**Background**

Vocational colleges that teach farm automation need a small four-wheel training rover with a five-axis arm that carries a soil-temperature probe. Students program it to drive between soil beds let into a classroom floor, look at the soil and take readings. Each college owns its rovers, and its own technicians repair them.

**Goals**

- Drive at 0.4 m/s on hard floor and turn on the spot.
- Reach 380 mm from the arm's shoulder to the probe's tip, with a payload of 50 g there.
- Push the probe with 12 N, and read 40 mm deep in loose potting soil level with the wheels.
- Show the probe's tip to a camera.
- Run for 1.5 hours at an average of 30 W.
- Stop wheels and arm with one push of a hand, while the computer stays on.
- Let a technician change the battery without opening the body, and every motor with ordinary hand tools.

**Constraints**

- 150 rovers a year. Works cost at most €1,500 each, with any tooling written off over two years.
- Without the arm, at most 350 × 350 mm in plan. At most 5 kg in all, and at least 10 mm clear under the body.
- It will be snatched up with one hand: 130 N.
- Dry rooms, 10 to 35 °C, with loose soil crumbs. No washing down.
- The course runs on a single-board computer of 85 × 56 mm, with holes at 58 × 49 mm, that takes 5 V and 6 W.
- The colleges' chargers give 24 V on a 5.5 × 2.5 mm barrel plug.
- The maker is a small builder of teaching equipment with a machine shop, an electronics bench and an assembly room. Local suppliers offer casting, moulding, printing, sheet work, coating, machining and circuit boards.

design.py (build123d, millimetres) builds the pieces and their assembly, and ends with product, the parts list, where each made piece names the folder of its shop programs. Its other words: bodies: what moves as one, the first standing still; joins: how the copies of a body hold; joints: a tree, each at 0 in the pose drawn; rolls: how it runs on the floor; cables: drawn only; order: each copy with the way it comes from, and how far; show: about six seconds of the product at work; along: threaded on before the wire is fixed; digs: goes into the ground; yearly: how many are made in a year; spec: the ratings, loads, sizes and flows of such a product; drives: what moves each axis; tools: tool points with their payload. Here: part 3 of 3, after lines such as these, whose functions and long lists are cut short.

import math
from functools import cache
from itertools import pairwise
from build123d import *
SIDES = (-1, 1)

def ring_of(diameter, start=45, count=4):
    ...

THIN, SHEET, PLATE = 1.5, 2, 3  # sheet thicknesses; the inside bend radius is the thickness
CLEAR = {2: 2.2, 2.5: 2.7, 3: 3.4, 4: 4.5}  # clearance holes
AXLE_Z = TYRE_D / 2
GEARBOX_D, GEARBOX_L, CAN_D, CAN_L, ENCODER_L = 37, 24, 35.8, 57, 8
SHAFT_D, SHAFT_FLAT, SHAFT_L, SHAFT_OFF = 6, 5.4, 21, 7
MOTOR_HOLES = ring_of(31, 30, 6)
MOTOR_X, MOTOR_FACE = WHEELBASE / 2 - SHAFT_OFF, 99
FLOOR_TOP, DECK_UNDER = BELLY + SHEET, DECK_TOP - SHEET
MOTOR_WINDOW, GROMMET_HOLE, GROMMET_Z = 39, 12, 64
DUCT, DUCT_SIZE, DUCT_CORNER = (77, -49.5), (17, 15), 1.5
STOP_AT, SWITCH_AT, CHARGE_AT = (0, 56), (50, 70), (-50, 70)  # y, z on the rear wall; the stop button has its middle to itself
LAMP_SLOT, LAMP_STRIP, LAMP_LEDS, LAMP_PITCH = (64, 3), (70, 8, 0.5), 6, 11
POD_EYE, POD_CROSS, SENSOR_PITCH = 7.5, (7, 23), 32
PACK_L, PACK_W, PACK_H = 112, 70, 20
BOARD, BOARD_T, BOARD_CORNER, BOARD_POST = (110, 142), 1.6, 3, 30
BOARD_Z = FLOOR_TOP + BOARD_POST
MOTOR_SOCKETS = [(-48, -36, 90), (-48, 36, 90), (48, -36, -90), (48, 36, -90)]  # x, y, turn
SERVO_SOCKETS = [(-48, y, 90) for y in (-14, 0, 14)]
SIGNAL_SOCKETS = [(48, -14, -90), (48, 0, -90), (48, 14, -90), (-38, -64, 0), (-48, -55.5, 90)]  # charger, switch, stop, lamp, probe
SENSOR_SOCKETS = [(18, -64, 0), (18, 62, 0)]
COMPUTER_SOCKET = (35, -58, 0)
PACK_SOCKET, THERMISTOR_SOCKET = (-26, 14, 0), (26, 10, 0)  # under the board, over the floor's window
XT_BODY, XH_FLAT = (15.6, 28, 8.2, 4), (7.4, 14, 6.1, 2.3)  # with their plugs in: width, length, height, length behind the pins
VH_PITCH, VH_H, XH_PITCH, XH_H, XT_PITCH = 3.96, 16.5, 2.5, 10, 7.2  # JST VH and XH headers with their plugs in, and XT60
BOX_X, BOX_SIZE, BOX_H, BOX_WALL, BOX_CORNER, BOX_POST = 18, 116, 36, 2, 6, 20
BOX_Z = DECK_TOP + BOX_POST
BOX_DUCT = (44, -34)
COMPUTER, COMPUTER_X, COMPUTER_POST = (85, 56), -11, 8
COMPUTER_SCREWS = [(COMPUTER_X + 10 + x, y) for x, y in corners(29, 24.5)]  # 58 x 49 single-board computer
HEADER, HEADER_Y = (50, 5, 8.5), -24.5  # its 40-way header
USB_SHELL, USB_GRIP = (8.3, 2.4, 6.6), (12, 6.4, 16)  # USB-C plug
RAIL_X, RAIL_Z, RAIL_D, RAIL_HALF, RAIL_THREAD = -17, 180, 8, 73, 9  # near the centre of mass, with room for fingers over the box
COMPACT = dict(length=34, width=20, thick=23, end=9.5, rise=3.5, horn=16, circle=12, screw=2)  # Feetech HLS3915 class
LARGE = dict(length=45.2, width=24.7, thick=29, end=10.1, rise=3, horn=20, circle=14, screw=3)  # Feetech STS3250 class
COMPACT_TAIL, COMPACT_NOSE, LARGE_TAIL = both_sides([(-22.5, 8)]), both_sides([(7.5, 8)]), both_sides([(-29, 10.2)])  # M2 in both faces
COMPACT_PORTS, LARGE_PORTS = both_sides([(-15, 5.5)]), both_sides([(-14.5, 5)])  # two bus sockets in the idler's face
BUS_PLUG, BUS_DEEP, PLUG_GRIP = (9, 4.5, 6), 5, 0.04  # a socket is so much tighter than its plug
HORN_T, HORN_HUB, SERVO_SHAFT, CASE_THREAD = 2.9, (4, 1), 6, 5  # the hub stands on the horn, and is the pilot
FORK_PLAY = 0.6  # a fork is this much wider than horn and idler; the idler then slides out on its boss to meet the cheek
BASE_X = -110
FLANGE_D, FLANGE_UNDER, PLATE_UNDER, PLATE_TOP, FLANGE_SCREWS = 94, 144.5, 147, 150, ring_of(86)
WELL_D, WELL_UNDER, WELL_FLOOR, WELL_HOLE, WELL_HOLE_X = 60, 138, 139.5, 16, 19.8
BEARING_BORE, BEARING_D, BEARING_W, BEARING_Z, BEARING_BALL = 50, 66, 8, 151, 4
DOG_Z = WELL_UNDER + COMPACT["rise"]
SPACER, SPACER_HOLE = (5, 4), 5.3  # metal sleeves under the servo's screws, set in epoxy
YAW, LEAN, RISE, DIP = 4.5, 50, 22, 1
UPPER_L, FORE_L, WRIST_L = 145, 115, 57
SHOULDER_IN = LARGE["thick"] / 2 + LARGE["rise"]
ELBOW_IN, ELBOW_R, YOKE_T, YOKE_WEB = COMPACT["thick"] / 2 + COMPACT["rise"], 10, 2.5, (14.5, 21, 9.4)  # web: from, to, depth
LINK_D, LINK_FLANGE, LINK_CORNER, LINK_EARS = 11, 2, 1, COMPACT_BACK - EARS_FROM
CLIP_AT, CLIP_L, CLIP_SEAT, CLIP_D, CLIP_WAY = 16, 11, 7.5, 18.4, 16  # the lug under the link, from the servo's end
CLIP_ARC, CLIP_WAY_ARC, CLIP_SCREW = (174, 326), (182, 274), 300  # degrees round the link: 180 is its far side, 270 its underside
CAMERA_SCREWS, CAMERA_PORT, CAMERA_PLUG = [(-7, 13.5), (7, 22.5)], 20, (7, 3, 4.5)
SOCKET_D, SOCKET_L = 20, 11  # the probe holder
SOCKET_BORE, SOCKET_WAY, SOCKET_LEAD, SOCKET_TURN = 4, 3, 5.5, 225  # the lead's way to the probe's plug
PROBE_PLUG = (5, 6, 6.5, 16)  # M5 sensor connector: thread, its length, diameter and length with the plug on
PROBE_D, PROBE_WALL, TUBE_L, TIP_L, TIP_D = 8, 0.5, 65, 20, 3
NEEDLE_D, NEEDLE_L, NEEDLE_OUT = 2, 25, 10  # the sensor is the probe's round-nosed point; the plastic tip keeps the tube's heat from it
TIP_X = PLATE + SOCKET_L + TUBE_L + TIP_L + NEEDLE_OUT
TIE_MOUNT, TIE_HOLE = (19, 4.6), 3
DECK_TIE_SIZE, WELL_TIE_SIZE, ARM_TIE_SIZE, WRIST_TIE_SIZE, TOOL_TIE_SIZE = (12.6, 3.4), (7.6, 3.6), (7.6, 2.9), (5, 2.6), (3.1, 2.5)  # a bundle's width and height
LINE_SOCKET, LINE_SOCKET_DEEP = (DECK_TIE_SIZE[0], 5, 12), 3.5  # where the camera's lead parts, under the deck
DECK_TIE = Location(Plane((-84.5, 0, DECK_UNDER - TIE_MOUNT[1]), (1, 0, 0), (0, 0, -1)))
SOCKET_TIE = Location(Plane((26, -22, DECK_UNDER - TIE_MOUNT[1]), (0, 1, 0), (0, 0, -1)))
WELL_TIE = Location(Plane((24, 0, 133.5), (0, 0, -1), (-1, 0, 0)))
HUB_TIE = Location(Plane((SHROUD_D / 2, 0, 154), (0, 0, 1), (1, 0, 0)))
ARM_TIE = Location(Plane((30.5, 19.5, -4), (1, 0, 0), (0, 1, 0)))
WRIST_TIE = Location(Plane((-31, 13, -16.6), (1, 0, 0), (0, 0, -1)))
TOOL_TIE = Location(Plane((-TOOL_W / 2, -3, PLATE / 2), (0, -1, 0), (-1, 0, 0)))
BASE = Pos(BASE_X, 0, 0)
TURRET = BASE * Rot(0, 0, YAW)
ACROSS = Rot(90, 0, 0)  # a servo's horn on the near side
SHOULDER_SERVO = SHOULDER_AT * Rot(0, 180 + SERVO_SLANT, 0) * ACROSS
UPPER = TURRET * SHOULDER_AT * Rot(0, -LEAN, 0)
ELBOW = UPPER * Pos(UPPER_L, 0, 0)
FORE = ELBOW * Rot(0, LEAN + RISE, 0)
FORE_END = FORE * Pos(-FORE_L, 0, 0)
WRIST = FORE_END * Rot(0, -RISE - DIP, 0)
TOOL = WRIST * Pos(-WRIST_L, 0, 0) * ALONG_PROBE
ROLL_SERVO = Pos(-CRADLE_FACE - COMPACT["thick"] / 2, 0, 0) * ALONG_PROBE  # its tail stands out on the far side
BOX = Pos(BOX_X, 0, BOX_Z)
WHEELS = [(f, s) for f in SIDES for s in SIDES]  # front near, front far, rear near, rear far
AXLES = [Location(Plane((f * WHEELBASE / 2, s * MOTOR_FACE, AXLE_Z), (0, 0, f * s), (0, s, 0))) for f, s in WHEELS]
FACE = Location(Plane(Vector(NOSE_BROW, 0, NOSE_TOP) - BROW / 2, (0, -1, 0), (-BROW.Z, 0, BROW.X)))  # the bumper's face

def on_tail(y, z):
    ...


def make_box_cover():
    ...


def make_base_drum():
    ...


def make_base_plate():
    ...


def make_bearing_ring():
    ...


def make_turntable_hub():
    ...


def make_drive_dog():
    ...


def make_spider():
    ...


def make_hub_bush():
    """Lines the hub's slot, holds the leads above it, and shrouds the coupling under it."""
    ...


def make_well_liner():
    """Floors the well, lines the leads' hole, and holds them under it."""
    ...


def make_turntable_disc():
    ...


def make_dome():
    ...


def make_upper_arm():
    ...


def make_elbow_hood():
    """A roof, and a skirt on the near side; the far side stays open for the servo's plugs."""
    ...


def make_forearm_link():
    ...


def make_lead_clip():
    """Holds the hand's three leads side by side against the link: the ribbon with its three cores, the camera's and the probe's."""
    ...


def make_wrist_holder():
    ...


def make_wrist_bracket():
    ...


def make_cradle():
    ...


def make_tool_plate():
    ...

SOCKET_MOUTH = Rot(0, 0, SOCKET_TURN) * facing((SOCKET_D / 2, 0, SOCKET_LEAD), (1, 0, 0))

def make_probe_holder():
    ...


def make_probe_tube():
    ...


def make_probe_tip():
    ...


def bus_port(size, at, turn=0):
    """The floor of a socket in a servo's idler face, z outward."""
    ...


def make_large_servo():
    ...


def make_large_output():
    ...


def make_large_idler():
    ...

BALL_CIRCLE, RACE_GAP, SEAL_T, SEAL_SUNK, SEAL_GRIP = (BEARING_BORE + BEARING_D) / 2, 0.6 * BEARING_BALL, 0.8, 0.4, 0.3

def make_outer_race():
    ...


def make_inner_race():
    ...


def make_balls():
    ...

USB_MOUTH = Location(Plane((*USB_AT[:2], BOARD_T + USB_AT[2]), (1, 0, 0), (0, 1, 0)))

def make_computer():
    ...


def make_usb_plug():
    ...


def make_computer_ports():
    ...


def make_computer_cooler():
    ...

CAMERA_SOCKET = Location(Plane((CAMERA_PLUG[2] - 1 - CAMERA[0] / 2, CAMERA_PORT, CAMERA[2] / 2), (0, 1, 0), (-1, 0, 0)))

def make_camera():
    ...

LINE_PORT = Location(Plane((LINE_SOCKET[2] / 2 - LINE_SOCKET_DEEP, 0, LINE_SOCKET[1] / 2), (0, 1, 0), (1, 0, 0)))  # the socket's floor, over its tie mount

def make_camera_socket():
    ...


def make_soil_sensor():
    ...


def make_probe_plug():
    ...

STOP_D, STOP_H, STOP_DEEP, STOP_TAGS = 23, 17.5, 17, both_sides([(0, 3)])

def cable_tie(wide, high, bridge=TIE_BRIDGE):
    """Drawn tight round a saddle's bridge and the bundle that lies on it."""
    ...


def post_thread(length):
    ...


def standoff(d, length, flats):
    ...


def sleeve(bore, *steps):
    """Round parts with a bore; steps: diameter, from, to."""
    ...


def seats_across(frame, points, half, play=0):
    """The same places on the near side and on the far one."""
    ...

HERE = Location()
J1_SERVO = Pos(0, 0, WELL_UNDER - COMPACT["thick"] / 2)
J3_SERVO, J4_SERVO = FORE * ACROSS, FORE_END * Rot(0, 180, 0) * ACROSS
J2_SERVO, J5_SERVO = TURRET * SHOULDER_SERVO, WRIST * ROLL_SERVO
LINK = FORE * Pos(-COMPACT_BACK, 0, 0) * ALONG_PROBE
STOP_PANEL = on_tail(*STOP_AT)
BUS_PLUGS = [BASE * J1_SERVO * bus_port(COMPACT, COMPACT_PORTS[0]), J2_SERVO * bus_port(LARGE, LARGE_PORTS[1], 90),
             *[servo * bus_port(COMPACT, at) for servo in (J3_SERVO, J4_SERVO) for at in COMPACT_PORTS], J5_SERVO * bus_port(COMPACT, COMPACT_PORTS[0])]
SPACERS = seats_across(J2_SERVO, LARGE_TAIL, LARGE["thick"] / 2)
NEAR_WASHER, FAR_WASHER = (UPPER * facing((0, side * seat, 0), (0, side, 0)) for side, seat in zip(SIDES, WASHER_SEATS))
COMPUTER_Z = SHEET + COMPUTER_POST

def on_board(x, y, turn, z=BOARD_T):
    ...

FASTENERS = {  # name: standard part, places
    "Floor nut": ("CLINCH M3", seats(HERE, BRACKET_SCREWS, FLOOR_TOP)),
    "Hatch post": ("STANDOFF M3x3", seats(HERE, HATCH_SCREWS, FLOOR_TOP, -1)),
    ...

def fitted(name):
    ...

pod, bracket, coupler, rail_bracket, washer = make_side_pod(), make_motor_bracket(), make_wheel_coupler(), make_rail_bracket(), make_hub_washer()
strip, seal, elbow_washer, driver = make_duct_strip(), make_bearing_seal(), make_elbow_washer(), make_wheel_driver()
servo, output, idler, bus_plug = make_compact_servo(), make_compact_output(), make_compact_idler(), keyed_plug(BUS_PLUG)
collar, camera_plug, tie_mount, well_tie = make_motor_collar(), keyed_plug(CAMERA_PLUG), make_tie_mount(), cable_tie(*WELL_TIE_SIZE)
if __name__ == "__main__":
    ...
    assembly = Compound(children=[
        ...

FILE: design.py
        BOX * make_box_cover(),  # Box cover-1
        *[BOX * Pos(x, y, SHEET) * standoff(2.5, COMPUTER_POST, 5) for x, y in COMPUTER_SCREWS],  # Computer post
        BOX * Pos(0, 0, COMPUTER_Z) * make_computer(),  # Computer-1
        BOX * Pos(0, 0, COMPUTER_Z + BOARD_T) * make_computer_ports(),  # Computer ports-1
        BOX * Pos(0, 0, COMPUTER_Z + BOARD_T) * make_computer_cooler(),  # Computer cooler-1
        BOX * Pos(0, 0, COMPUTER_Z) * USB_MOUTH * make_usb_plug(),  # USB plug-1
        BASE * make_base_drum(),  # Base drum-1
        BASE * make_base_plate(),  # Base plate-1
        BASE * make_bearing_ring(),  # Bearing ring-1
        BASE * Pos(0, 0, BEARING_Z) * make_outer_race(),  # Outer race-1
        BASE * Pos(0, 0, BEARING_Z) * make_balls(),  # Bearing balls-1
        TURRET * Pos(0, 0, BEARING_Z) * make_inner_race(),  # Inner race-1
        *[BASE * Pos(0, 0, BEARING_Z + BEARING_W / 2) * Rot(turn, 0, 0) * Pos(0, 0, SEAL_SUNK - BEARING_W / 2) * seal for turn in (0, 180)],  # Bearing seal
        *[place * servo for place in (BASE * J1_SERVO, J3_SERVO, J4_SERVO, J5_SERVO)],  # Compact servo
        *[place * output for place in (TURRET * J1_SERVO, ELBOW * ACROSS, WRIST * ACROSS, J5_SERVO)],  # Compact servo output
        *[frame * Rot(-90, 0, 0) * idler for frame in (ELBOW, WRIST)],  # Compact servo idler
        *[place * bus_plug for place in BUS_PLUGS],  # Bus plug
        TURRET * Pos(0, 0, DOG_Z) * make_drive_dog(),  # Drive dog-1
        TURRET * Pos(0, 0, DOG_Z + PLATE) * make_spider(),  # Spider-1
        TURRET * make_turntable_hub(),  # Turntable hub-1
        TURRET * make_turntable_disc(),  # Turntable disc-1
        TURRET * make_dome(),  # Dome-1
        J2_SERVO * make_large_servo(),  # Shoulder servo-1
        UPPER * ACROSS * make_large_output(),  # Shoulder servo output-1
        UPPER * Rot(-90, 0, 0) * make_large_idler(),  # Shoulder servo idler-1
        *[place * sleeve(CLEAR[2], (SPACER[0], 0, SPACER[1])) for place in SPACERS],  # Servo spacer
        UPPER * make_upper_arm(),  # Upper arm-1
        *[place * washer for place in (NEAR_WASHER, FAR_WASHER)],  # Hub washer
        *[place * elbow_washer for place in seats_across(ELBOW * ACROSS, [(0, 0)], ELBOW_IN + YOKE_T, FORK_PLAY)],  # Elbow washer
        FORE * make_elbow_hood(),  # Elbow hood-1
        LINK * make_forearm_link(),  # Forearm link-1
        LINK * Pos(0, 0, CLIP_AT) * make_lead_clip(),  # Lead clip-1
        FORE_END * make_wrist_holder(),  # Wrist holder-1
        WRIST * make_wrist_bracket(),  # Wrist bracket-1
        WRIST * make_cradle(),  # Cradle-1
        TOOL * make_tool_plate(),  # Tool plate-1
        TOOL * Pos(0, 0, PLATE) * make_camera(),  # Camera-1
        *[place * camera_plug for place in (TOOL * Pos(0, 0, PLATE) * CAMERA_SOCKET, SOCKET_TIE * LINE_PORT)],  # Camera plug
        SOCKET_TIE * make_camera_socket(),  # Camera socket-1
        TOOL * Pos(0, 0, PLATE) * make_probe_holder(),  # Probe holder-1
        TOOL * Pos(0, 0, PLATE) * SOCKET_MOUTH * make_probe_plug(),  # Probe plug-1
        TOOL * Pos(0, 0, PLATE + SOCKET_L) * make_probe_tube(),  # Probe tube-1
        TOOL * Pos(0, 0, PLATE + SOCKET_L + TUBE_L) * make_probe_tip(),  # Probe tip-1
        TOOL * Pos(0, 0, TIP_X) * make_soil_sensor(),  # Soil sensor-1
        *[place * strip for place in (Pos(*DUCT, DECK_UNDER), BOX * Pos(*BOX_DUCT) * Rot(0, 0, 90))],  # Duct strip
        BASE * make_well_liner(),  # Well liner-1
        TURRET * make_hub_bush(),  # Hub bush-1
        *[place * tie_mount for place in (DECK_TIE, SOCKET_TIE)],  # Tie mount
        DECK_TIE * cable_tie(*DECK_TIE_SIZE),  # Deck tie-1
        SOCKET_TIE * cable_tie(*LINE_SOCKET[:2]),  # Socket tie-1
        *[place * well_tie for place in (BASE * WELL_TIE, TURRET * HUB_TIE)],  # Well tie
        UPPER * ARM_TIE * cable_tie(*ARM_TIE_SIZE),  # Arm tie-1
        WRIST * WRIST_TIE * cable_tie(*WRIST_TIE_SIZE),  # Wrist tie-1
        TOOL * TOOL_TIE * cable_tie(*TOOL_TIE_SIZE, TIE_HOLE - 0.6),  # Tool tie-1
        *fitted("Floor nut"),  # Floor nut
        *fitted("Hatch post"),  # Hatch post
        *fitted("Flange nut"),  # Flange nut
        *fitted("Wall nut"),  # Wall nut
        *fitted("Bumper nut"),  # Bumper nut
        *fitted("Tail nut"),  # Tail nut
        *fitted("Rail nut"),  # Rail nut
        *fitted("Hatch nut"),  # Hatch nut
        *fitted("Bumper post"),  # Bumper post
        *fitted("Box insert"),  # Box insert
        *fitted("Motor screw"),  # Motor screw
        *fitted("Bracket screw"),  # Bracket screw
        *fitted("Coupler screw"),  # Coupler screw
        *fitted("Wheel washer"),  # Wheel washer
        *fitted("Wheel screw"),  # Wheel screw
        *fitted("Floor screw"),  # Floor screw
        *fitted("Pod screw"),  # Pod screw
        *fitted("Sensor screw"),  # Sensor screw
        *fitted("Board screw"),  # Board screw
        *fitted("Hatch screw"),  # Hatch screw
        *fitted("Strap screw"),  # Strap screw
        *fitted("Deck screw"),  # Deck screw
        *fitted("Cover screw"),  # Cover screw
        *fitted("Rail foot screw"),  # Rail foot screw
        *fitted("Rail screw"),  # Rail screw
        *fitted("Box post screw"),  # Box post screw
        *fitted("Box screw"),  # Box screw
        *fitted("Computer screw"),  # Computer screw
        *fitted("Drum screw"),  # Drum screw
        *fitted("Base screw"),  # Base screw
        *fitted("Base nut"),  # Base nut
        *fitted("Ring screw"),  # Ring screw
        *fitted("Base servo screw"),  # Base servo screw
        *fitted("Horn screw"),  # Horn screw
        *fitted("Coupling pin"),  # Coupling pin
        *fitted("Disc screw"),  # Disc screw
        *fitted("Dome screw"),  # Dome screw
        *fitted("Shoulder servo screw"),  # Shoulder servo screw
        *fitted("Shoulder screw"),  # Shoulder screw
        *fitted("Idler screw"),  # Idler screw
        *fitted("Elbow screw"),  # Elbow screw
        *fitted("Hood screw"),  # Hood screw
        *fitted("Link screw"),  # Link screw
        *fitted("Clip screw"),  # Clip screw
        *fitted("Link set screw"),  # Link set screw
        *fitted("Holder screw"),  # Holder screw
        *fitted("Wrist screw"),  # Wrist screw
        *fitted("Cradle screw"),  # Cradle screw
        *fitted("Wing screw"),  # Wing screw
        *fitted("Tool screw"),  # Tool screw
        *fitted("Camera screw"),  # Camera screw
    ])


# ---------------------------------------------------------------- product
def spot(frame, x=0, y=0, z=0):
    return [round(v, 3) for v in (frame * Pos(x, y, z)).position]


def way(frame, x=0, y=0, z=0):
    return [round(v, 5) for v in (frame * Pos(x, y, z)).position - frame.position]


def copies(name, first=1, last=None):
    return [f"{name}-{k}" for k in range(first, (last or len(FASTENERS[name][1])) + 1)]


def tapped(d, points, z0, z1, pitch=None):
    return [{"male": False, "d": d, "pitch": pitch or {2: 0.4, 2.5: 0.45, 3: 0.5, 4: 0.7}[d], "from": [x, y, z0], "to": [x, y, z1]} for x, y in points]


def case_threads(size, screws):
    half = size["thick"] / 2
    return [t for side in SIDES for t in tapped(2, screws, side * half, side * (half - CASE_THREAD))]


def horn_threads(size, face):
    return tapped(size["screw"], ring_of(size["circle"]), face, face - HORN_T)


def made(name, material, finish):
    return {name: {"folder": name.lower().replace(" ", "_"), "material": material, "finish": finish}}


def unit(name, material, finish, grams, threads=None):
    return {"bought": name, "material": material, "finish": finish, "grams": grams, **({"threads": threads} if threads else {})}


def post(d, length, flats, grams):
    deep = post_thread(length)
    threads = tapped(d, [(0, 0)], 0, deep) + tapped(d, [(0, 0)], length, length - deep)
    return unit(f"hexagon standoff M{d} x {length}, female-female, {flats} across flats, brass", "brass", "brass", grams, threads)

def put(names, toward=(0, 0, 1), travel=30):
    return {"put": [names] if isinstance(names, str) else names, "from": list(toward), "travel": travel}


def fasten(name, first=1, last=None, travel=16):
    """One step for each way that these fasteners go in."""
    steps = {}
    for copy, place in zip(copies(name, first, last), FASTENERS[name][1][first - 1:]):
        steps.setdefault(tuple(round(v, 4) + 0 for v in way(place, z=1)), []).append(copy)
    return [put(names, toward, travel) for toward, names in steps.items()]


def fork_on(name, toward, idler, frame):
    """A fork slides over horn and idler while the idler is pushed home on its boss."""
    return {**put(name, toward), "aside": {idler: way(frame, y=-FORK_PLAY)}}


def tied(name):
    return {"put": [name], "in_place": "tied"}


def group(name, *steps):
    return {"group": name, "steps": list(steps)}


SHEET_AL, BAR_AL, STAINLESS = "aluminium 5052-H32", "aluminium 6061-T6", "stainless steel 304"
DARK, BLACK, GREY = "#3c3e40 paint", "#262628 paint", "#707274 paint"
WHEEL = "on-road wheel 100 x 44 with glued tyre, 12 mm hexagon"
MOTOR = "gear motor 37 mm, 12 V 21 W, 50:1, 105 rpm, 1.47 N m, Hall encoder"
COMPACT_SERVO = "bus servo 34 x 20 x 23, Feetech HLS3915 class, 12 V 1.5 A, steel gears 320:1, 0.44 N m rated, 1.39 N m stall"
LARGE_SERVO = "bus servo 45 x 25 x 35, Feetech STS3250 class, 12 V 4.2 A, steel gears 345:1, 1.57 N m rated, 4.9 N m stall"
BEARING = "thin section bearing 50 x 66 x 8 2RS, sealed both sides and greased, four-point, 5 kN"
STOP = "emergency stop button 16 mm, short body, 23 mm mushroom head, twist release, 1 NC"
CHARGE = "DC barrel socket, panel 5.5 x 2.5, M12, 24 V 5 A"
SBC = "single-board computer 85 x 56 with Wi-Fi and heat sink, 5 V 6 W"
BRIGHT = ["Base screw", "Base nut", "Shoulder screw", "Idler screw", "Coupling pin", "Wheel washer"]
WHEEL_NAMES = ["front left wheel", "front right wheel", "rear left wheel", "rear right wheel"]
BACK, DOWNWARD = (1, 0, 0), (0, 0, -1)
FORWARD, AHEAD = way(FORE, -1), way(TOOL, z=1)
STROKE = [{"shoulder": shoulder, "elbow": elbow, "wrist pitch": shoulder - elbow + DIP - 90}  # the upright probe goes straight down, from 15 over the soil to 50 in it
          for shoulder, elbow in ((84, -20), (92, -19), (104, -15), (115, -9))]

# ---------------------------------------------------------------- cables
ON_BOARD = [*copies("Wheel driver", 1, 4), *copies("Motor socket", 1, 4), *copies("Servo socket", 1, 3), *copies("Signal socket", 1, 5), *copies("Sensor socket", 1, 2), "Computer socket-1"]
UNDER_BOARD = ["Pack socket-1", "Thermistor socket-1"]
PACK_CORE, MOTOR_CORE, CORE = 3.5, 2, 1.4  # single cores of 2.5, 0.75 and 0.34 mm2
RIBBON, CAMERA_CABLE, PROBE_LEAD = 1.7, 2.4, 1.2  # a flat ribbon of 0.5 mm2 cores, by its thickness; a USB lead; two thin cores in a sheath
RED_CORE, BLACK_CORE, GREY_CORE = "red rubber", "black rubber", "grey rubber"
VH_TOP, XH_TOP, LOWER_WAY, UPPER_WAY, WELL_WAY = BOARD_Z + BOARD_T + VH_H, BOARD_Z + BOARD_T + XH_H, 76, 79, 144.6  # heights
XT_END, XH_END = (plug[1] + body[3] - body[1] for plug, body in ((PACK_SOCKET, XT_BODY), (THERMISTOR_SOCKET, XH_FLAT)))
ENCODER_Y, PLUG_TOP = MOTOR_FACE - GEARBOX_L - CAN_L - 3.2, COMPACT["thick"] / 2 - BUS_DEEP + BUS_PLUG[2]
ELBOW_PORT, PORT_UP = COMPACT_PORTS[1]  # along the forearm, and above and below its middle
WRIST_PORT = -FORE_L - ELBOW_PORT
SHOULDER_PLUG = spot(SHOULDER_SERVO * bus_port(LARGE, LARGE_PORTS[1]), z=BUS_PLUG[2])
ROLL_PLUG = spot(ROLL_SERVO * bus_port(COMPACT, COMPACT_PORTS[0]), z=BUS_PLUG[2])
USB_END, CAMERA_END = spot(BOX * Pos(0, 0, COMPUTER_Z) * USB_MOUTH, z=USB_GRIP[2]), spot(Pos(0, 0, PLATE) * CAMERA_SOCKET, z=CAMERA_PLUG[2])
SOCKET_BACK, SOCKET_FRONT = (spot(SOCKET_TIE * LINE_PORT, z=z) for z in (LINE_SOCKET_DEEP - LINE_SOCKET[2], CAMERA_PLUG[2]))
COMPUTER_TOP = BOX_Z + COMPUTER_Z + BOARD_T
CHARGE_IN, SWITCH_IN, STOP_IN, LAMP_IN, PROBE_IN = SIGNAL_SOCKETS
BEND = 3.4  # corner radius, in diameters
BODY_FRAMES = {"chassis": HERE, "base": BASE, "turret": TURRET, "upper arm": UPPER, "forearm": FORE, "wrist": WRIST, "tool": TOOL}


def lead(d, finish, *runs):
    """A cable laid in straight runs with round corners. Each run names a body, and gives corners in that body's frame."""
    marks = [("chassis" if body == "base" else body, (BODY_FRAMES[body] * Pos(*at)).position) for body, *run in runs for at in run]
    ways = [(b - a).normalized() for (_, a), (_, b) in zip(marks, marks[1:])]
    through = [(*marks[0], ways[0])]
    for (body, corner), come, go in zip(marks[1:], ways, ways[1:]):
        back = BEND * d * math.tan(math.radians(come.get_angle(go)) / 2)
        through += [(body, corner - come * back, come), (body, corner + go * back, go)]
    through.append((*marks[-1], ways[-1]))
    return {"d": d, "finish": finish, "through": [[body, [round(v, 2) for v in at], [round(v, 4) for v in toward]] for body, at, toward in through]}


def up_from(plug, z, top=XH_TOP, pin=0):
    x, y, _ = spot(on_board(*plug), pin)
    return (x, y, top), (x, y, z)


def polar(radius, turns, z):
    return [(*ring_of(2 * radius, turn, 1)[0], z) for turn in turns]


def motor_lead(f, s, plug, k):
    """k: -1 and 1 are the two power cores, 0 is the encoder's ribbon."""
    x, y, rim = f * (MOTOR_X + 6 * k), plug[1] + s * k * 2.5 * VH_PITCH, AXLE_Z + math.sqrt((CAN_D / 2 - 1) ** 2 - (6 * k) ** 2)
    return lead(MOTOR_CORE if k else RIBBON, (BLACK_CORE, GREY_CORE, RED_CORE)[k + 1],
                ("chassis", (plug[0], y, VH_TOP), (plug[0], y, 77), (x, s * ENCODER_Y, 77), (x, s * ENCODER_Y, rim)))


def to_drum(lane, z=76.4):
    return (-58, lane, UPPER_WAY), (-72, lane, z), (BASE_X, lane, z), (BASE_X, lane, 96)


def servo_way(k):
    """In a loop over the board, so that the deck lifts 100 for unplugging, then through the deck's tie and up the drum."""
    lane = -1.9 * k
    return ("chassis", *up_from(SERVO_SOCKETS[k], LOWER_WAY, VH_TOP), (3 * k, 17 + 3 * k, LOWER_WAY), (3 * k, lane, UPPER_WAY), *to_drum(lane))


def well_lane(radius, turns, beyond, z):
    """The corners of a lane that touches a circle at these angles, and runs on beyond the last."""
    lane = [polar(radius / math.cos(math.radians(b - a) / 2), [(a + b) / 2], z)[0] for a, b in pairwise(turns)]
    return [*lane, spot(Rot(0, 0, turns[-1]), radius, beyond, z)]


def rolling_loop(d, rise, outer, bend, inner, slot, z=WELL_WAY):
    """From the tie under the base plate, along the well's wall to the angle of its bend, and back round the shroud to the hub's tie. The bend rolls a third as far as the hub turns."""
    side = math.copysign(1, bend)
    beyond, leave = side * (BEND * d + 0.5), math.degrees(math.atan2(slot[1], slot[0]) + side * math.acos(inner / math.hypot(*slot)))
    return [("base", (*rise, 135 - rise[0]), (*rise, z), *well_lane(outer, [side * turn for turn in range(33, 120, 17)] + [bend], beyond, z)),
            ("turret", *well_lane(inner, [leave, side * 93, bend - YAW], beyond, z)[::-1], (*slot, z), (*slot, 157.5))]


def through_arm(lane, out):
    """Over the shoulder's axis, under the tie, in at the upper arm's lower window, and out at its upper one."""
    return ("upper arm", (-5, 26.5 + out, lane), (28, 20.8, lane - 4), (38, 20.8, lane - 4), (45, 9, lane), (57, -3, lane),
            (91, -8, lane), (102, -0.5, lane - 0.5), (115, 8, lane - 6), (123, 23 + out / 2, lane - 11))


def in_clip(d, below, *along):
    """Against the link, so many degrees below its far side."""
    y, z, _ = polar((LINK_D + d) / 2, [-below], 0)[0]
    return [(x, y, z) for x in along]


CABLES = [
    *[motor_lead(f, s, plug, k) for (f, s), plug in zip(WHEELS, MOTOR_SOCKETS) for k in (-1, 0, 1)],
    # Pack and thermistor, long enough to lay the pack beside its window
    *[lead(PACK_CORE, finish, ("chassis", (x, XT_END, 48), (x, y, 46), (out, y, 33), (out, -PACK_W / 2, 33)))
      for finish, x, y, out in ((RED_CORE, PACK_SOCKET[0] + XT_PITCH / 2, -62, 36), (BLACK_CORE, PACK_SOCKET[0] - XT_PITCH / 2, -68, 43))],
    lead(PROBE_LEAD, GREY_CORE, ("chassis", (THERMISTOR_SOCKET[0], XH_END, 49), (THERMISTOR_SOCKET[0], -18, 48), (-14, -26, 48), (-14, -54, 43), (28, -54, 33), (28, -PACK_W / 2, 33))),
    # Stop button, main switch, charging socket, lamp and range sensors
    *[lead(CORE, "yellow rubber", ("chassis", *up_from(STOP_IN, 69, pin=-s * 1.25), (68, 3 + 1.5 * s, 67), *[spot(STOP_PANEL, 0, 3 * s, -z) for z in (32, STOP_DEEP - 0.5)])) for s in SIDES],
    *[lead(CORE, RED_CORE, ("chassis", *up_from(SWITCH_IN, 72, pin=pin), (94, SWITCH_AT[0] + tag - 6, 72), *[spot(on_tail(*SWITCH_AT), tag, 0, -z) for z in (28, 19.5)]))
      for pin, tag in ((1.25, 0), (-1.25, 7))],
    lead(CORE, RED_CORE, ("chassis", *up_from(CHARGE_IN, 72, pin=-1.25), (96, CHARGE_AT[0] + 4, 72), (104, *CHARGE_AT), (112, *CHARGE_AT))),
    lead(CORE, BLACK_CORE, ("chassis", *up_from(CHARGE_IN, 69.5, pin=1.25), (94, CHARGE_AT[0] + 2, 69.5), *[spot(on_tail(*CHARGE_AT), 0, -4, -z) for z in (26, 18)])),
    *[lead(CORE, finish, ("chassis", *up_from(LAMP_IN, 72 + pin, pin=pin), (-110, -64, 72 + pin), spot(FACE, 50, pin, -4.2), spot(FACE, LAMP_STRIP[0] / 2, pin, -4.2)))
      for finish, pin in ((RED_CORE, 1.25), (BLACK_CORE, -1.25))],
    *[lead(2, GREY_CORE, ("chassis", *up_from(plug, 71.5), (1, s * 60, 69), (0, s * 74, GROMMET_Z), (0, s * 84, GROMMET_Z), (0, s * 93, 57), (0, s * 101.9, 57)))
      for s, plug in zip(SIDES, SENSOR_SOCKETS)],
    # The computer's supply and its serial line, each a pair, in a loop that lets the deck lift
    *[lead(RIBBON, BLACK_CORE, ("chassis", *up_from(COMPUTER_SOCKET, LOWER_WAY, VH_TOP, (2 * k - 1) * VH_PITCH), (-4 * k, -68 - 4 * k, LOWER_WAY), (-4 * k, 2.5 * k - 54, UPPER_WAY),
                                (75, 2.5 * k - 54, UPPER_WAY), (75, 2.5 * k - 54, 90), (58, 2.5 * k - 38, 98), (58, 2.5 * k - 38, 131 + 3 * k),
                                *[(40 - 5 * k, HEADER_Y, z) for z in (131 + 3 * k, COMPUTER_TOP + HEADER[2])])) for k in (0, 1)],
    # Servos: base; shoulder; elbow, and from there to wrist pitch and to tool roll. In the well the two ribbons stand on edge, 5.1 high in 6.7, and so can't cross
    lead(RIBBON, BLACK_CORE, servo_way(2), ("base", (*COMPACT_PORTS[0], 105), (*COMPACT_PORTS[0], WELL_UNDER - COMPACT["thick"] / 2 - PLUG_TOP))),
    lead(RIBBON, BLACK_CORE, servo_way(1), *rolling_loop(RIBBON, (23.1, -1.2), 28.7, -135, 11.8, (11.8, -1.2)),
         ("turret", (6, -2, 168.5), (6, 32.5, 168.5), (SHOULDER_PLUG[0], 28, SHOULDER_PLUG[2]), SHOULDER_PLUG)),
    lead(RIBBON, BLACK_CORE, servo_way(0), *rolling_loop(RIBBON, (21.3, -1.2), 26.7, -124, 13.65, (13.65, -1.2)), ("turret", (10, -1.2, 169.5), (11, 37, 168.5)), through_arm(-2.4, 0),
         ("forearm", (5, 23, 0), (ELBOW_PORT, 23, PORT_UP), (ELBOW_PORT, PLUG_TOP, PORT_UP))),
    lead(RIBBON, BLACK_CORE, ("forearm", (ELBOW_PORT, PLUG_TOP, -PORT_UP), (ELBOW_PORT, 19.5, -PORT_UP), (-26, 17.5, -7), *in_clip(RIBBON, 67, -31, -56),
                              (-84, 19, -6), (WRIST_PORT, 19, -PORT_UP), (WRIST_PORT, PLUG_TOP, -PORT_UP))),
    lead(RIBBON, BLACK_CORE, ("forearm", (WRIST_PORT, PLUG_TOP, PORT_UP), (WRIST_PORT, 20.5, PORT_UP)),
         ("wrist", (0, 20.5, 5), (-10, 20.5, -PORT_UP), (-21.5, 18.3, -PORT_UP), (-26.5, *ROLL_PLUG[1:]), ROLL_PLUG)),
    # Camera and probe: the camera's lead parts under the deck. In the well the two are taped one over the other, as one band.
    # Each crosses the pitch joints at their axes, and hangs in a loop of 100 from the wrist's tie, for the tool's roll
    lead(CAMERA_CABLE, BLACK_CORE,
         ("chassis", USB_END, (USB_END[0], 53.6, USB_END[2]), (59, 53.6, USB_END[2]), (65, -30, USB_END[2]), (65, -30, 99), (79, -45.5, 89), (79, -45.5, 72.5),
          (SOCKET_BACK[0], -52, SOCKET_BACK[2]), SOCKET_BACK)),
    lead(CAMERA_CABLE, BLACK_CORE, ("chassis", SOCKET_FRONT, (SOCKET_FRONT[0], 3, SOCKET_FRONT[2]), (0, 3, 72.5), (-56, 3, 72), *to_drum(3, 76.1)[1:]),
         *rolling_loop(CAMERA_CABLE, (22.8, 2.6), 28.5, 135, 12.1, (13.3, 2.6)), ("turret", (11.2, 2.6, 167), (11, 40, 164.5)), through_arm(0, 2.5),
         ("forearm", (6, 27, -2), (-23.5, 26, -2), *in_clip(CAMERA_CABLE, 29, -30.2, -58), (-84, 23, -2)),
         ("wrist", (0, 24, -1), (-13, 20, -17.9), (-24, 11.9, -17.9), (-45, 11.9, -17.9), (-33, 38, -37)),
         ("tool", (-38, -40, -6), (-15.3, -19, 1.5), (-15.3, 3.5, 1.5), (-28, CAMERA_PORT, CAMERA_END[2]), CAMERA_END)),
    lead(PROBE_LEAD, BLACK_CORE, ("chassis", *up_from(PROBE_IN, 70), (0, -45, 72), (0, 5.2, 70), (-56, 5.2, 72), *to_drum(5.2, 76.7)[1:]),
         *rolling_loop(PROBE_LEAD, (21, 3.1), 27.5, 140, 11.6, (11.5, 1.9), WELL_WAY - 1.9), ("turret", (8.5, 2, 163.3), (8.5, 44, 163.3)), through_arm(2.2, 5),
         ("forearm", (5, 29.5, 2), (-25, 25, 1), *in_clip(PROBE_LEAD, 10, -31, -56), (-84, 24, 1)),
         ("wrist", (0, 26.5, 0), (-14, 23, -17.3), (-24, 14.3, -17.3), (-38, 14.3, -17.3), (-26, 43, -36)),
         ("tool", (-46, -42, -8), *polar(33, [SOCKET_TURN], PLATE + SOCKET_LEAD), *polar(SOCKET_D / 2 + PROBE_PLUG[3], [SOCKET_TURN], PLATE + SOCKET_LEAD))),
    lead(PROBE_LEAD, GREY_CORE, ("tool", *polar(5.5, [SOCKET_TURN], PLATE + SOCKET_LEAD), (0, 0, PLATE + SOCKET_LEAD), (0, 0, TIP_X - NEEDLE_L))),  # potted inside the probe
]

product = {
    "name": "Four-wheel agricultural training rover with probe arm",
    "yearly": 150,
    "pieces": {
        **made("Tray", SHEET_AL, "#55575a paint"), **made("Deck", SHEET_AL, DARK), **made("Rear cover", SHEET_AL, "#4a4c4e paint"), **made("Bumper", SHEET_AL, GREY),
        **made("Lamp lens", "acrylic", "#d8322c plastic"), **made("Side pod", SHEET_AL, GREY), **made("Motor bracket", SHEET_AL, BLACK),
        **made("Wheel coupler", "brass C360", "brass"), **made("Hatch", SHEET_AL, DARK), **made("Pack pad", "foam", "black plastic"),
        **made("Hatch gasket", "foam", "black plastic"), **made("Motor collar", "foam", "black plastic"),
        **made("Pack strap", SHEET_AL, "aluminium"), **made("Motion board", "FR4", "green plastic"),
        **made("Box base", SHEET_AL, DARK), **made("Box cover", "PA12", "#626262 plastic"), **made("Rail", BAR_AL, "aluminium"), **made("Rail bracket", SHEET_AL, DARK),
        **made("Base drum", BAR_AL, BLACK), **made("Base plate", BAR_AL, BLACK), **made("Bearing ring", BAR_AL, "aluminium"),
        **made("Turntable hub", BAR_AL, "aluminium"), **made("Turntable disc", BAR_AL, "aluminium"), **made("Dome", "PA12", "#262628 plastic"),
        **made("Upper arm", "PA12", "#2c2c2e plastic"), **made("Hub washer", STAINLESS, "stainless steel"), **made("Elbow hood", "PA12", "#2c2c2e plastic"),
        **made("Forearm link", BAR_AL, "aluminium"), **made("Wrist holder", BAR_AL, BLACK), **made("Wrist bracket", SHEET_AL, BLACK), **made("Cradle", "PA12", "#262628 plastic"),
        **made("Tool plate", SHEET_AL, BLACK), **made("Probe holder", BAR_AL, BLACK),
        **made("Probe tube", STAINLESS, "stainless steel"), **made("Probe tip", "ABS", "#c4c5c7 plastic"),
        **made("Drive dog", SHEET_AL, "aluminium"), **made("Spider", "acetal (POM)", "white plastic"), **made("Elbow washer", "steel DC01", "blackened steel"),
        **made("Hub bush", "PA12", "#262628 plastic"), **made("Well liner", "PA12", "#262628 plastic"),
        **made("Lead clip", "PA12", "#262628 plastic"), **made("Lamp box", "PA12", "white plastic"),
        "Rim": unit(WHEEL, "pa6", "#f4564e plastic", 50),
        "Tyre": unit(WHEEL, "rubber", "black rubber", 75),
        "Gear motor": unit(MOTOR, "steel", "blackened steel", 293, tapped(3, [(x, y - SHAFT_OFF) for x, y in MOTOR_HOLES], 0, -4)),
        "Motor shaft": unit(MOTOR, "steel", "steel", 7),
        "Compact servo": unit(COMPACT_SERVO, "aluminium", "#b9b9b7 paint", 32, case_threads(COMPACT, COMPACT_TAIL + COMPACT_NOSE)),
        "Compact servo output": unit(COMPACT_SERVO, "steel shaft, aluminium horn", "steel", 4, horn_threads(COMPACT, ELBOW_IN)),
        "Compact servo idler": unit(COMPACT_SERVO, "aluminium", "aluminium", 1.3, horn_threads(COMPACT, ELBOW_IN + FORK_PLAY)),
        "Shoulder servo": unit(LARGE_SERVO, "aluminium", BLACK, 69, case_threads(LARGE, LARGE_TAIL)),
        "Shoulder servo output": unit(LARGE_SERVO, "steel shaft, aluminium horn", "steel", 5.5, horn_threads(LARGE, SHOULDER_IN)),
        "Shoulder servo idler": unit(LARGE_SERVO, "aluminium", "aluminium", 2, horn_threads(LARGE, SHOULDER_IN + FORK_PLAY)),
        "Servo spacer": unit("round spacer for M2, 5 x 2.2 x 4, stainless", "stainless steel", "stainless steel", 0.5),
        "Bus plug": unit("keyed servo bus plug, 3-way, 5 A", "pa66", "black plastic", 0.25),
        "Outer race": unit(BEARING, "bearing steel", "ground steel", 29.2),
        "Inner race": unit(BEARING, "bearing steel", "ground steel", 25.4),
        "Bearing balls": unit(BEARING, "steel balls in a brass cage", "brass", 7.8),
        "Bearing seal": unit(BEARING, "rubber NBR", "black rubber", 0.6),
        "Battery pack": unit("lithium-ion pack 3S2P, 11.1 V 5.2 Ah, 30 A, with protection and balancing board and thermistor", "cells in pvc sleeve", "blue plastic", 300),
        "Computer": unit(SBC, "FR4", "#1d4a2c plastic", 30),
        "Computer ports": unit(SBC, "steel", "nickel", 16),
        "Computer cooler": unit(SBC, "aluminium", "black paint", 22),
        "Camera": unit("USB camera module 20 x 15 with M8 lens, 5 V 0.2 A", "aluminium", "#8c8c8c paint", 6, tapped(2, CAMERA_SCREWS, 0, 4)),
        "Camera plug": unit("keyed camera plug, 4-way, 1.25 pitch", "pa66", "black plastic", 0.1),
        "Camera socket": unit("keyed in-line socket, 4-way, 1.25 pitch, moulded on the computer's lead", "pvc", "black plastic", 0.9),
        "USB plug": unit("USB-C plug, moulded on the computer's lead", "pvc", "black plastic", 2.5),
        "Soil sensor": unit("temperature sensor 2 x 25, round nose, stainless sheath, NTC 10 k", "stainless steel", "stainless steel", 0.35),
        "Probe plug": unit("M5 sensor connector, 3-pole, IP67, socket with its plug on", "brass and pa66", "black plastic", 2,
                           [{"male": True, "d": PROBE_PLUG[0], "pitch": 0.5, "from": [0, 0, 1.5 - PROBE_PLUG[1]], "to": [0, 0, 0]}]),
        "Range sensor": unit("time-of-flight range sensor module 40 x 14, 5 V 20 mA", "FR4", "black plastic", 5, tapped(3, [(-SENSOR_PITCH / 2, 0), (SENSOR_PITCH / 2, 0)], 0, -5 - BOARD_T)),
        "Lamp strip": unit("self-adhesive LED strip 70 x 8, red, 12 V 0.5 W", "silicone", "white plastic", 2),
        "Grommet": unit("rubber grommet for a 12 mm hole, 12 x 8, 2 mm panel", "rubber", "black rubber", 0.95),
        "Duct strip": unit("rubber edge strip for a 2 mm panel, 61 long", "rubber", "black rubber", 0.4),
        "Tie mount": unit("self-adhesive cable tie mount 19 x 19", "pa66", "white plastic", 0.8),
        **{name: unit("cable tie 2.5 x 100, white nylon, 80 N, laid round a flat bundle", "pa66", "white plastic", 0.3) for name in ("Deck tie", "Socket tie")},
        **{name: unit("cable tie 2.5 x 100, black nylon, 80 N, laid round a flat bundle", "pa66", "black plastic", 0.2) for name in ("Well tie", "Arm tie", "Wrist tie", "Tool tie")},
        "Wheel driver": unit("full-bridge motor driver VNH5019A-E, 24 V 30 A, with dead time, current limit and heat cut-out", "epoxy on copper", "black plastic", 2),
        "Motor socket": unit("JST VH header with plug, 6-way, 10 A", "pa66", "white plastic", 4),
        "Servo socket": unit("JST VH header with plug, 3-way, 10 A", "pa66", "white plastic", 2),
        "Computer socket": unit("JST VH header with plug, 4-way, 10 A", "pa66", "white plastic", 2.6),
        "Signal socket": unit("JST XH header with plug, 2-way, 3 A", "pa66", "white plastic", 0.6),
        "Sensor socket": unit("JST XH header with plug, 4-way, 3 A", "pa66", "white plastic", 1),
        "Pack socket": unit("XT60 board socket with plug, 30 A", "pa66", "yellow plastic", 7),
        "Thermistor socket": unit("JST XH side-entry header with plug, 2-way, 3 A", "pa66", "white plastic", 0.6),
        "Stop button body": unit(STOP, "pa6", "black plastic", 5, [{"male": True, "d": 16, "pitch": 1, "from": [0, 0, -9.5], "to": [0, 0, -SHEET]}]),
        "Stop button head": unit(STOP, "pa6", "red plastic", 4),
        "Stop button nut": unit(STOP, "pa6", "grey plastic", 1.5, tapped(16, [(0, 0)], -5.9, -SHEET, 1)),
        "Stop button contacts": unit(STOP, "pa6", "grey plastic", 2),
        "Main switch": unit("rectangular rocker switch 21 x 15, cut-out 19.2 x 13, 1-pole, 10 A", "pa66", "black plastic", 4),
        "Charge socket": unit(CHARGE, "pa6, glass-filled", "black plastic", 2.01, [{"male": True, "d": 12, "pitch": 1, "from": [0, 0, -14], "to": [0, 0, 0]}]),
        "Charge socket contacts": unit(CHARGE, "brass, nickel-plated", "nickel", 0.55),
        "Charge socket nut": unit(CHARGE, "brass, nickel-plated", "nickel", 2.07, tapped(12, [(0, 0)], -6.39, -2.13, 1)),
        "Board post": post(3, BOARD_POST, 5.5, 5.8),
        "Box post": post(3, BOX_POST, 5.5, 3.5),
        "Computer post": post(2.5, COMPUTER_POST, 5, 1.1),
        **{name: {"bought": part, **({"finish": "blackened steel"} if part.startswith("ISO") and name not in BRIGHT else {})} for name, (part, _) in FASTENERS.items()},
    },
    "bodies": {
        "chassis": ["Tray-1"],
        **{name: [f"{piece}-{k}" for piece in ("Motor shaft", "Wheel coupler", "Rim", "Tyre", "Wheel washer", "Wheel screw")] + copies("Coupler screw", 2 * k - 1, 2 * k)
           for k, name in enumerate(WHEEL_NAMES, 1)},
        "turret": ["Compact servo output-1", "Inner race-1", "Drive dog-1", "Spider-1", "Turntable hub-1", "Turntable disc-1", "Hub bush-1", "Dome-1", "Shoulder servo-1",
                   *copies("Servo spacer", 1, 4), "Bus plug-2", "Well tie-2", *copies("Horn screw", 1, 4), *copies("Coupling pin"), *copies("Disc screw"), *copies("Dome screw"),
                   *copies("Shoulder servo screw")],
        "upper arm": ["Upper arm-1", "Shoulder servo output-1", "Shoulder servo idler-1", "Compact servo output-2", "Compact servo idler-1", "Hub washer-1", "Hub washer-2",
                      "Elbow washer-1", "Elbow washer-2", "Arm tie-1", *copies("Shoulder screw"), *copies("Idler screw"), *copies("Elbow screw")],
        "forearm": ["Compact servo-2", "Compact servo-3", "Elbow hood-1", "Forearm link-1", "Lead clip-1", "Wrist holder-1", *copies("Bus plug", 3, 6),
                    *copies("Hood screw"), *copies("Link screw"), "Clip screw-1", "Link set screw-1", *copies("Holder screw")],
        "wrist": ["Compact servo output-3", "Compact servo idler-2", "Wrist bracket-1", "Cradle-1", "Compact servo-4", "Bus plug-7", "Wrist tie-1",
                  *copies("Wrist screw"), *copies("Cradle screw"), *copies("Wing screw")],
        "tool": ["Compact servo output-4", "Tool plate-1", "Camera-1", "Camera plug-1", "Probe holder-1", "Probe plug-1", "Probe tube-1", "Probe tip-1", "Soil sensor-1", "Tool tie-1",
                 *copies("Horn screw", 5, 8), *copies("Tool screw"), *copies("Camera screw")],
        "stop button": ["Stop button head-1"],
    },
    "joins": [
        *[[copy, sheet, "press"] for name, sheet in (("Floor nut", "Tray-1"), ("Hatch post", "Tray-1"), ("Flange nut", "Tray-1"), ("Wall nut", "Tray-1"), ("Bumper nut", "Bumper-1"),
                                                     ("Bumper post", "Bumper-1"), ("Tail nut", "Rear cover-1"), ("Rail nut", "Tray-1"), ("Hatch nut", "Hatch-1"),
                                                     ("Box insert", "Box cover-1")) for copy in copies(name)],
        *[[copy, "Motion board-1", "solder"] for copy in ON_BOARD + UNDER_BOARD],  # a header is soldered; its latching plug is drawn as one with it
        ["Computer ports-1", "Computer-1", "solder"], ["Computer cooler-1", "Computer-1", "glue"],  # the cooler sits on the processor, drawn on the bare board
        ["Lamp lens-1", "Bumper-1", "glue"], ["Lamp box-1", "Bumper-1", "glue"], ["Lamp strip-1", "Lamp box-1", "glue"], ["Pack pad-1", "Hatch-1", "glue"],
        ["Hatch gasket-1", "Hatch-1", "glue"], *[[copy, "Tray-1", "glue"] for copy in copies("Motor collar", 1, 4)], *[[copy, "Dome-1", "glue"] for copy in copies("Servo spacer", 1, 4)],
        ["Main switch-1", "Rear cover-1", "snap"], ["Grommet-1", "Tray-1", "snap"], ["Grommet-2", "Tray-1", "snap"],
        ["Duct strip-1", "Deck-1", "snap"], ["Duct strip-2", "Box base-1", "snap"],
        ["Well liner-1", "Base plate-1", "glue"], ["Hub bush-1", "Turntable hub-1", "glue"], ["Tie mount-1", "Deck-1", "glue"], ["Tie mount-2", "Deck-1", "glue"],
        ["Well tie-1", "Well liner-1", "tie"], ["Well tie-2", "Hub bush-1", "tie"], ["Socket tie-1", "Tie mount-2", "tie"], ["Socket tie-1", "Camera socket-1", "tie"],
        ["Deck tie-1", "Tie mount-1", "tie"], ["Arm tie-1", "Upper arm-1", "tie"], ["Wrist tie-1", "Cradle-1", "tie"], ["Tool tie-1", "Tool plate-1", "tie"],
        *[[pin, piece, "press"] for pin, piece in zip(copies("Coupling pin"), 2 * ["Drive dog-1"] + 2 * ["Turntable hub-1"])],
        *[[plug, case, "press"] for plug, case in zip(copies("Bus plug", 1, 7), ["Compact servo-1", "Shoulder servo-1", *[f"Compact servo-{k}" for k in (2, 2, 3, 3, 4)]])],
        ["Bearing seal-1", "Outer race-1", "press"], ["Bearing seal-2", "Outer race-1", "press"],
        ["USB plug-1", "Computer-1", "press"], ["Camera plug-1", "Camera-1", "press"], ["Camera plug-2", "Camera socket-1", "press"],
        ["Probe tube-1", "Probe holder-1", "glue"], ["Probe tip-1", "Probe tube-1", "glue"], ["Soil sensor-1", "Probe tip-1", "glue"],
    ],
    "joints": [
        *[{"name": name, "type": "hinge", "on": "chassis", "moves": name, "at": spot(axle), "axis": [0, -1, 0]} for name, axle in zip(WHEEL_NAMES, AXLES)],
        {"name": "base", "type": "hinge", "on": "chassis", "moves": "turret", "at": spot(BASE, z=BEARING_Z + BEARING_W / 2), "axis": [0, 0, 1], "range": [-110 - YAW, 110 - YAW]},  # stops short of the lifting rail
        # Bent down with the elbow folded, the tool can reach the bumper: the controller limits shoulder and elbow together
        {"name": "shoulder", "type": "hinge", "on": "turret", "moves": "upper arm", "at": spot(UPPER), "axis": way(UPPER, y=-1), "range": [-12, 165]},
        {"name": "elbow", "type": "hinge", "on": "upper arm", "moves": "forearm", "at": spot(FORE), "axis": way(FORE, y=1), "range": [-22, 180 - LEAN - RISE]},  # to straight, where the hood's tail lies in the arm
        {"name": "wrist pitch", "type": "hinge", "on": "forearm", "moves": "wrist", "at": spot(WRIST), "axis": way(WRIST, y=1), "range": [RISE + DIP - 90, RISE + DIP + 90]},
        {"name": "tool roll", "type": "hinge", "on": "wrist", "moves": "tool", "at": spot(TOOL), "axis": AHEAD, "range": [-90, 90]},
        {"name": "stop", "type": "slide", "on": "chassis", "moves": "stop button", "at": spot(STOP_PANEL, z=STOP_H), "axis": way(STOP_PANEL, z=-1), "range": [0, 4]},
    ],
    "drives": [  # at 12 V, speeds of the servos without load; on a pack at 11.1 V speeds and stall torques are 7% lower
        *[{"joint": name, "by": [f"Gear motor-{k}", f"Motor shaft-{k}"], "rated": 1.47, "peak": 2.5, "speed": 630, "brake": False} for k, name in enumerate(WHEEL_NAMES, 1)],
        *[{"joint": name, "by": [f"Compact servo-{k}", f"Compact servo output-{k}"], "rated": 0.44, "peak": 1.39, "speed": 600, "brake": False}
          for k, name in enumerate(("base", "elbow", "wrist pitch", "tool roll"), 1)],
        {"joint": "shoulder", "by": ["Shoulder servo-1", "Shoulder servo output-1"], "rated": 1.57, "peak": 4.9, "speed": 450, "brake": False},
    ],
    "tools": [{"on": "Soil sensor-1", "at": spot(TOOL, z=TIP_X), "payload_kg": 0.05}],
    "rolls": {"along": [-1, 0, 0], "wheels": [[name, f"Tyre-{k}"] for k, name in enumerate(WHEEL_NAMES, 1)]},
    "digs": ["Probe tip-1", "Soil sensor-1", "Probe tube-1"],
    # Pack rail: 3S2P pack, 11.1 V, 30 A -> two 2.5 mm2 leads -> XT60 -> main fuse, 30 A. The pack's thermistor has a lead and a plug of its own.
    # Charging: an adapter of 18 to 24 V -> barrel socket -> CC/CV charger on the board (2 A, 12.55 V, timer, thermistor) -> 3 A fuse -> pack rail.
    #   A 47 uF electrolytic and a 26 V suppressor at its input hold the ringing of a live 24 V plug to 28 V.
    # Logic rail: pack rail -> 3 A fuse -> main switch -> lamp (switched by a FET), relay coil, and the 5 V, 3 A converter.
    # 5 V: computer (1.2 A, on its 40-way header, beside its serial line), camera (0.2 A, on the computer's USB-C, by two leads), two range sensors (20 mA and an I2C bus each).
    # 3.3 V, 0.8 A, from 5 V: controller, the wheels' Hall encoders (its timer inputs, a four-core ribbon each) and the soil sensor (its ADC, probe lead, M5 plug).
    # Drive rail: pack rail -> 30 A relay. Its coil runs through the main switch, the stop button's opener and a FET of the controller,
    #   so each of the three cuts all nine motors, and the logic stays up. The relay then lays a resistor across the rail, which brakes the wheels.
    #   The coil's feed first fills the rail through 4.7 ohm (2.4 A), so that the contact closes on 9 A. The same feed holds the bridges' enables
    #   and an input of the controller high: were the contact to weld, the stop button would still shut the bridges, and the controller the servos.
    # Wheels: drive rail -> a 5 A fuse and a 30 A bridge chip for each motor (3.5 A rated; held to 6 A, and all four to 14 A) -> 10 A plug -> two 0.75 mm2 cores.
    # Servos: drive rail -> three branches, each with a 5 A fuse, a 10 A plug and a ribbon of three 0.5 mm2 cores: base (1.5 A), shoulder (4.2 A), and elbow,
    #   wrist pitch and tool roll in a chain (1.5 A each). Each servo holds its own driver and encoder. With wheels and servos all at their limits the pack gives 26 A.
    # As on other arms of hobby servos, no joint has a brake: without power the 0.28 kg arm sinks against the drag of its gears. There is no fan.
    # Ribbons are drawn round, by their thickness; the plugs on the encoders, the range sensors and the computer's header aren't drawn
    "cables": CABLES,
    "order": [
        put("Tray-1"), *fasten("Floor nut"), put(copies("Hatch post"), travel=8), *fasten("Flange nut"), *fasten("Rail nut"), *fasten("Wall nut"),
        put("Grommet-1", (0, -1, 0)), put("Grommet-2", (0, 1, 0)),
        group("bumper", put("Bumper-1"), *fasten("Bumper nut"), put(copies("Bumper post"), DOWNWARD, 8), put("Lamp lens-1", way(FACE, z=1)),
              group("lamp", put("Lamp box-1"), put("Lamp strip-1", way(FACE, z=1))), put("@lamp", BACK, 40)),
        put("@bumper", travel=70), *fasten("Floor screw", 1, 2),
        *[step for k, (_, s) in enumerate(WHEELS, 1) for step in (
            group(f"drive {k}", put(f"Motor bracket-{k}"), put([f"Gear motor-{k}", f"Motor shaft-{k}"], (0, -s, 0)), *fasten("Motor screw", 4 * k - 3, 4 * k)),
            put(f"Motor collar-{k}", (0, -s, 0)), put(f"@drive {k}", (0, s, 0), 100), *fasten("Bracket screw", 4 * k - 3, 4 * k),
            put(f"Wheel coupler-{k}", (0, s, 0)), *fasten("Coupler screw", 2 * k - 1, 2 * k))],
        *[step for k, s in enumerate(SIDES, 1) for step in (
            group(f"pod {k}", put(f"Side pod-{k}"), put(f"Range sensor-{k}", (0, -s, 0), 40), *fasten("Sensor screw", 2 * k - 1, 2 * k)),
            put(f"@pod {k}", (0, s, 0), 40), *fasten("Pod screw", 4 * k - 3, 4 * k))],
        put(copies("Board post", 1, 4), travel=70), *fasten("Floor screw", 5, 8),
        group("board", put("Motion board-1"), put(ON_BOARD), put(UNDER_BOARD, DOWNWARD)),
        put("@board", travel=60), *fasten("Board screw"),
        group("rail", put("Rail-1"), put("Rail bracket-1", (0, -1, 0)), put("Rail bracket-2", (0, 1, 0)), *fasten("Rail screw")),
        group("tail", put("Rear cover-1"), *fasten("Tail nut"),
              put(["Stop button body-1", "Stop button head-1"], BACK), put("Stop button nut-1", (-1, 0, 0)), put("Stop button contacts-1", (-1, 0, 0)),
              put("Main switch-1", BACK), put(["Charge socket-1", "Charge socket contacts-1"], BACK), put("Charge socket nut-1", (-1, 0, 0))),
        put("@tail", travel=80), *fasten("Cover screw"), *fasten("Floor screw", 3, 4),
        # The arm is built, wired link by link and tested as a unit. Its leads come with their plugs on, and each way passes the smaller of a lead's two
        group("probe", put("Probe holder-1"), put("Probe plug-1", way(TOOL * SOCKET_MOUTH, z=1)), put("Probe tube-1", AHEAD), put("Probe tip-1", AHEAD), put("Soil sensor-1", AHEAD)),
        group("tool plate", put("Tool plate-1"), put("Camera-1", AHEAD), *fasten("Camera screw")),
        group("hand", put("Cradle-1"), put(["Compact servo-4", "Compact servo output-4"], AHEAD), *fasten("Wing screw"), put("Bus plug-7", way(TOOL, z=-1)),
              put("Wrist bracket-1", way(TOOL, z=-1)), *fasten("Cradle screw"), put("@tool plate", AHEAD), *fasten("Horn screw", 5, 8), put("@probe", AHEAD), *fasten("Tool screw")),
        group("links", put(["Compact servo-2", "Compact servo output-2", "Compact servo idler-1"]), put("Forearm link-1", FORWARD), *fasten("Link screw"),
              put("Elbow hood-1", way(FORE, y=-1)), *fasten("Hood screw"), put("Wrist holder-1", FORWARD), *fasten("Link set screw"),
              put(["Compact servo-3", "Compact servo output-3", "Compact servo idler-2"], FORWARD), *fasten("Holder screw"), put(copies("Bus plug", 3, 6), way(FORE, y=1)),
              fork_on("@hand", AHEAD, "Compact servo idler-2", WRIST), *fasten("Wrist screw"),
              fork_on("Upper arm-1", way(UPPER, -1), "Compact servo idler-1", UPPER), put("Elbow washer-1", way(UPPER, y=-1)), put("Elbow washer-2", way(UPPER, y=1)), *fasten("Elbow screw")),
        group("dog", put("Drive dog-1"), *fasten("Coupling pin", 1, 2)),
        # The four leads that cross the base joint are tied at two marks, under the base plate and in the hub, before the well is shut: no later pull reaches its loops
        group("base plate", put("Base plate-1"), put(["Compact servo-1", "Compact servo output-1"], DOWNWARD), *fasten("Base servo screw"), put("Well liner-1"),
              put("Bus plug-1", DOWNWARD), put("@dog"), *fasten("Horn screw", 1, 4), put("Spider-1"), tied("Well tie-1")),
        group("hub", put("Turntable hub-1"), *fasten("Coupling pin", 3, 4), put("Hub bush-1", DOWNWARD)),
        group("arm", put("Bearing ring-1"), put(["Outer race-1", "Bearing balls-1", "Inner race-1", "Bearing seal-1", "Bearing seal-2"], DOWNWARD), put("@hub", DOWNWARD), tied("Well tie-2"),
              put("Turntable disc-1"), *fasten("Disc screw"), put("@base plate", DOWNWARD), *fasten("Ring screw"), put("Dome-1"), *fasten("Dome screw", travel=35),
              put(["Shoulder servo-1", "Shoulder servo output-1", "Shoulder servo idler-1"], way(J2_SERVO, 1), 50), put(copies("Servo spacer", 1, 2), way(J2_SERVO, z=1)),
              put(copies("Servo spacer", 3, 4), way(J2_SERVO, z=-1)), *fasten("Shoulder servo screw"), fork_on("@links", way(UPPER, 1), "Shoulder servo idler-1", UPPER),
              put("Hub washer-1", way(UPPER, y=-1)), put("Hub washer-2", way(UPPER, y=1)), *fasten("Shoulder screw"), *fasten("Idler screw"),
              put("Bus plug-2", way(UPPER, y=1)), put("Camera plug-1", way(TOOL, -1)), put("Lead clip-1", way(LINK * Rot(0, 0, sum(CLIP_ARC) / 2), 1)), *fasten("Clip screw"),
              tied("Tool tie-1"), tied("Wrist tie-1"), tied("Arm tie-1")),
        # The box is shut with its own short camera lead hanging out of the duct. That drops through the deck, the arm's leads through the drum, and all are plugged under the deck
        group("box cover", put("Box cover-1"), *fasten("Box insert")),
        group("box", put("Box base-1"), put("Duct strip-2"), put(copies("Box post", 1, 4), DOWNWARD), *fasten("Box post screw", 1, 4),
              put(copies("Computer post", 1, 4)), *fasten("Computer screw", 1, 4),
              put(["Computer-1", "Computer ports-1", "Computer cooler-1"]), *fasten("Computer screw", 5, 8), put("USB plug-1", (0, 1, 0)), put("@box cover", travel=40), *fasten("Box screw")),
        group("deck", put("Deck-1"), put("Duct strip-1"), put("Base drum-1"), *fasten("Drum screw"), put("@arm", travel=50), *fasten("Base screw"),
              *[{"put": [copy], "path": [[0, 0, -12], [0, math.copysign(130, y), 0]]} for copy, (_, y) in zip(copies("Base nut"), FLANGE_SCREWS)],
              put("@box"), *fasten("Box post screw", 5, 8), put(copies("Tie mount", 1, 2), DOWNWARD),
              put("Camera socket-1", DOWNWARD), tied("Socket tie-1"), put("Camera plug-2", way(SOCKET_TIE, 1), 15), tied("Deck tie-1")),
        put("@deck"), *fasten("Deck screw"), put("@rail"), *fasten("Rail foot screw"),

        *[step for k, (_, s) in enumerate(WHEELS, 1) for step in (put([f"Rim-{k}", f"Tyre-{k}"], (0, s, 0), 50), *fasten("Wheel washer", k, k), *fasten("Wheel screw", k, k))],
        group("battery", put("Hatch-1"), *fasten("Hatch nut"), put("Hatch gasket-1"), put("Pack pad-1"), put("Battery pack-1"), put("Pack strap-1"), *fasten("Strap screw")),
        put("@battery", DOWNWARD), *fasten("Hatch screw"),
    ],
    # The arm probes close in, 115 ahead of its shoulder, with the elbow near the probe's line. At 15 N the front wheels lift, so the controller stops at 12, which asks
    # 1.1 N m of the shoulder and 0.3 of the elbow. That takes the probe 50 into potting soil (0.15 MPa), 20 into a loose bed (0.5 MPa), and its whole needle into firm soil (2 MPa)
    "show": [
        {"move": {"roll": 250}, "seconds": 1.1},
        {"move": {"base": -60, "shoulder": 45, "elbow": 30, "tool roll": 60}, "seconds": 1.1},
        {"move": {"base": 15, **STROKE[0], "tool roll": 0}, "seconds": 1.2},
        *[{"move": pose, "seconds": 0.4, "steady": True} for pose in STROKE[1:]],
        *[{"move": pose, "seconds": 0.25, "steady": True} for pose in STROKE[-2::-1]],
        {"move": {"base": 0, "shoulder": 0, "elbow": 0, "wrist pitch": 0}, "seconds": 1.3},
    ],
    "spec": {
        "grams": 3900, "volts": 11.1, "watts": 30, "run_hours": 1.5,
        "loads": [{"on": "Soil sensor-1", "newtons": 12, "way": way(TOOL, z=-1), "at": spot(TOOL, z=TIP_X)},  # soil against the probe, at the controller's limit
                  {"on": "Rail-1", "newtons": 130, "way": [0, 0, 1], "at": [RAIL_X, 0, RAIL_Z]}],  # snatched up by the rail, three times its weight
    },
}
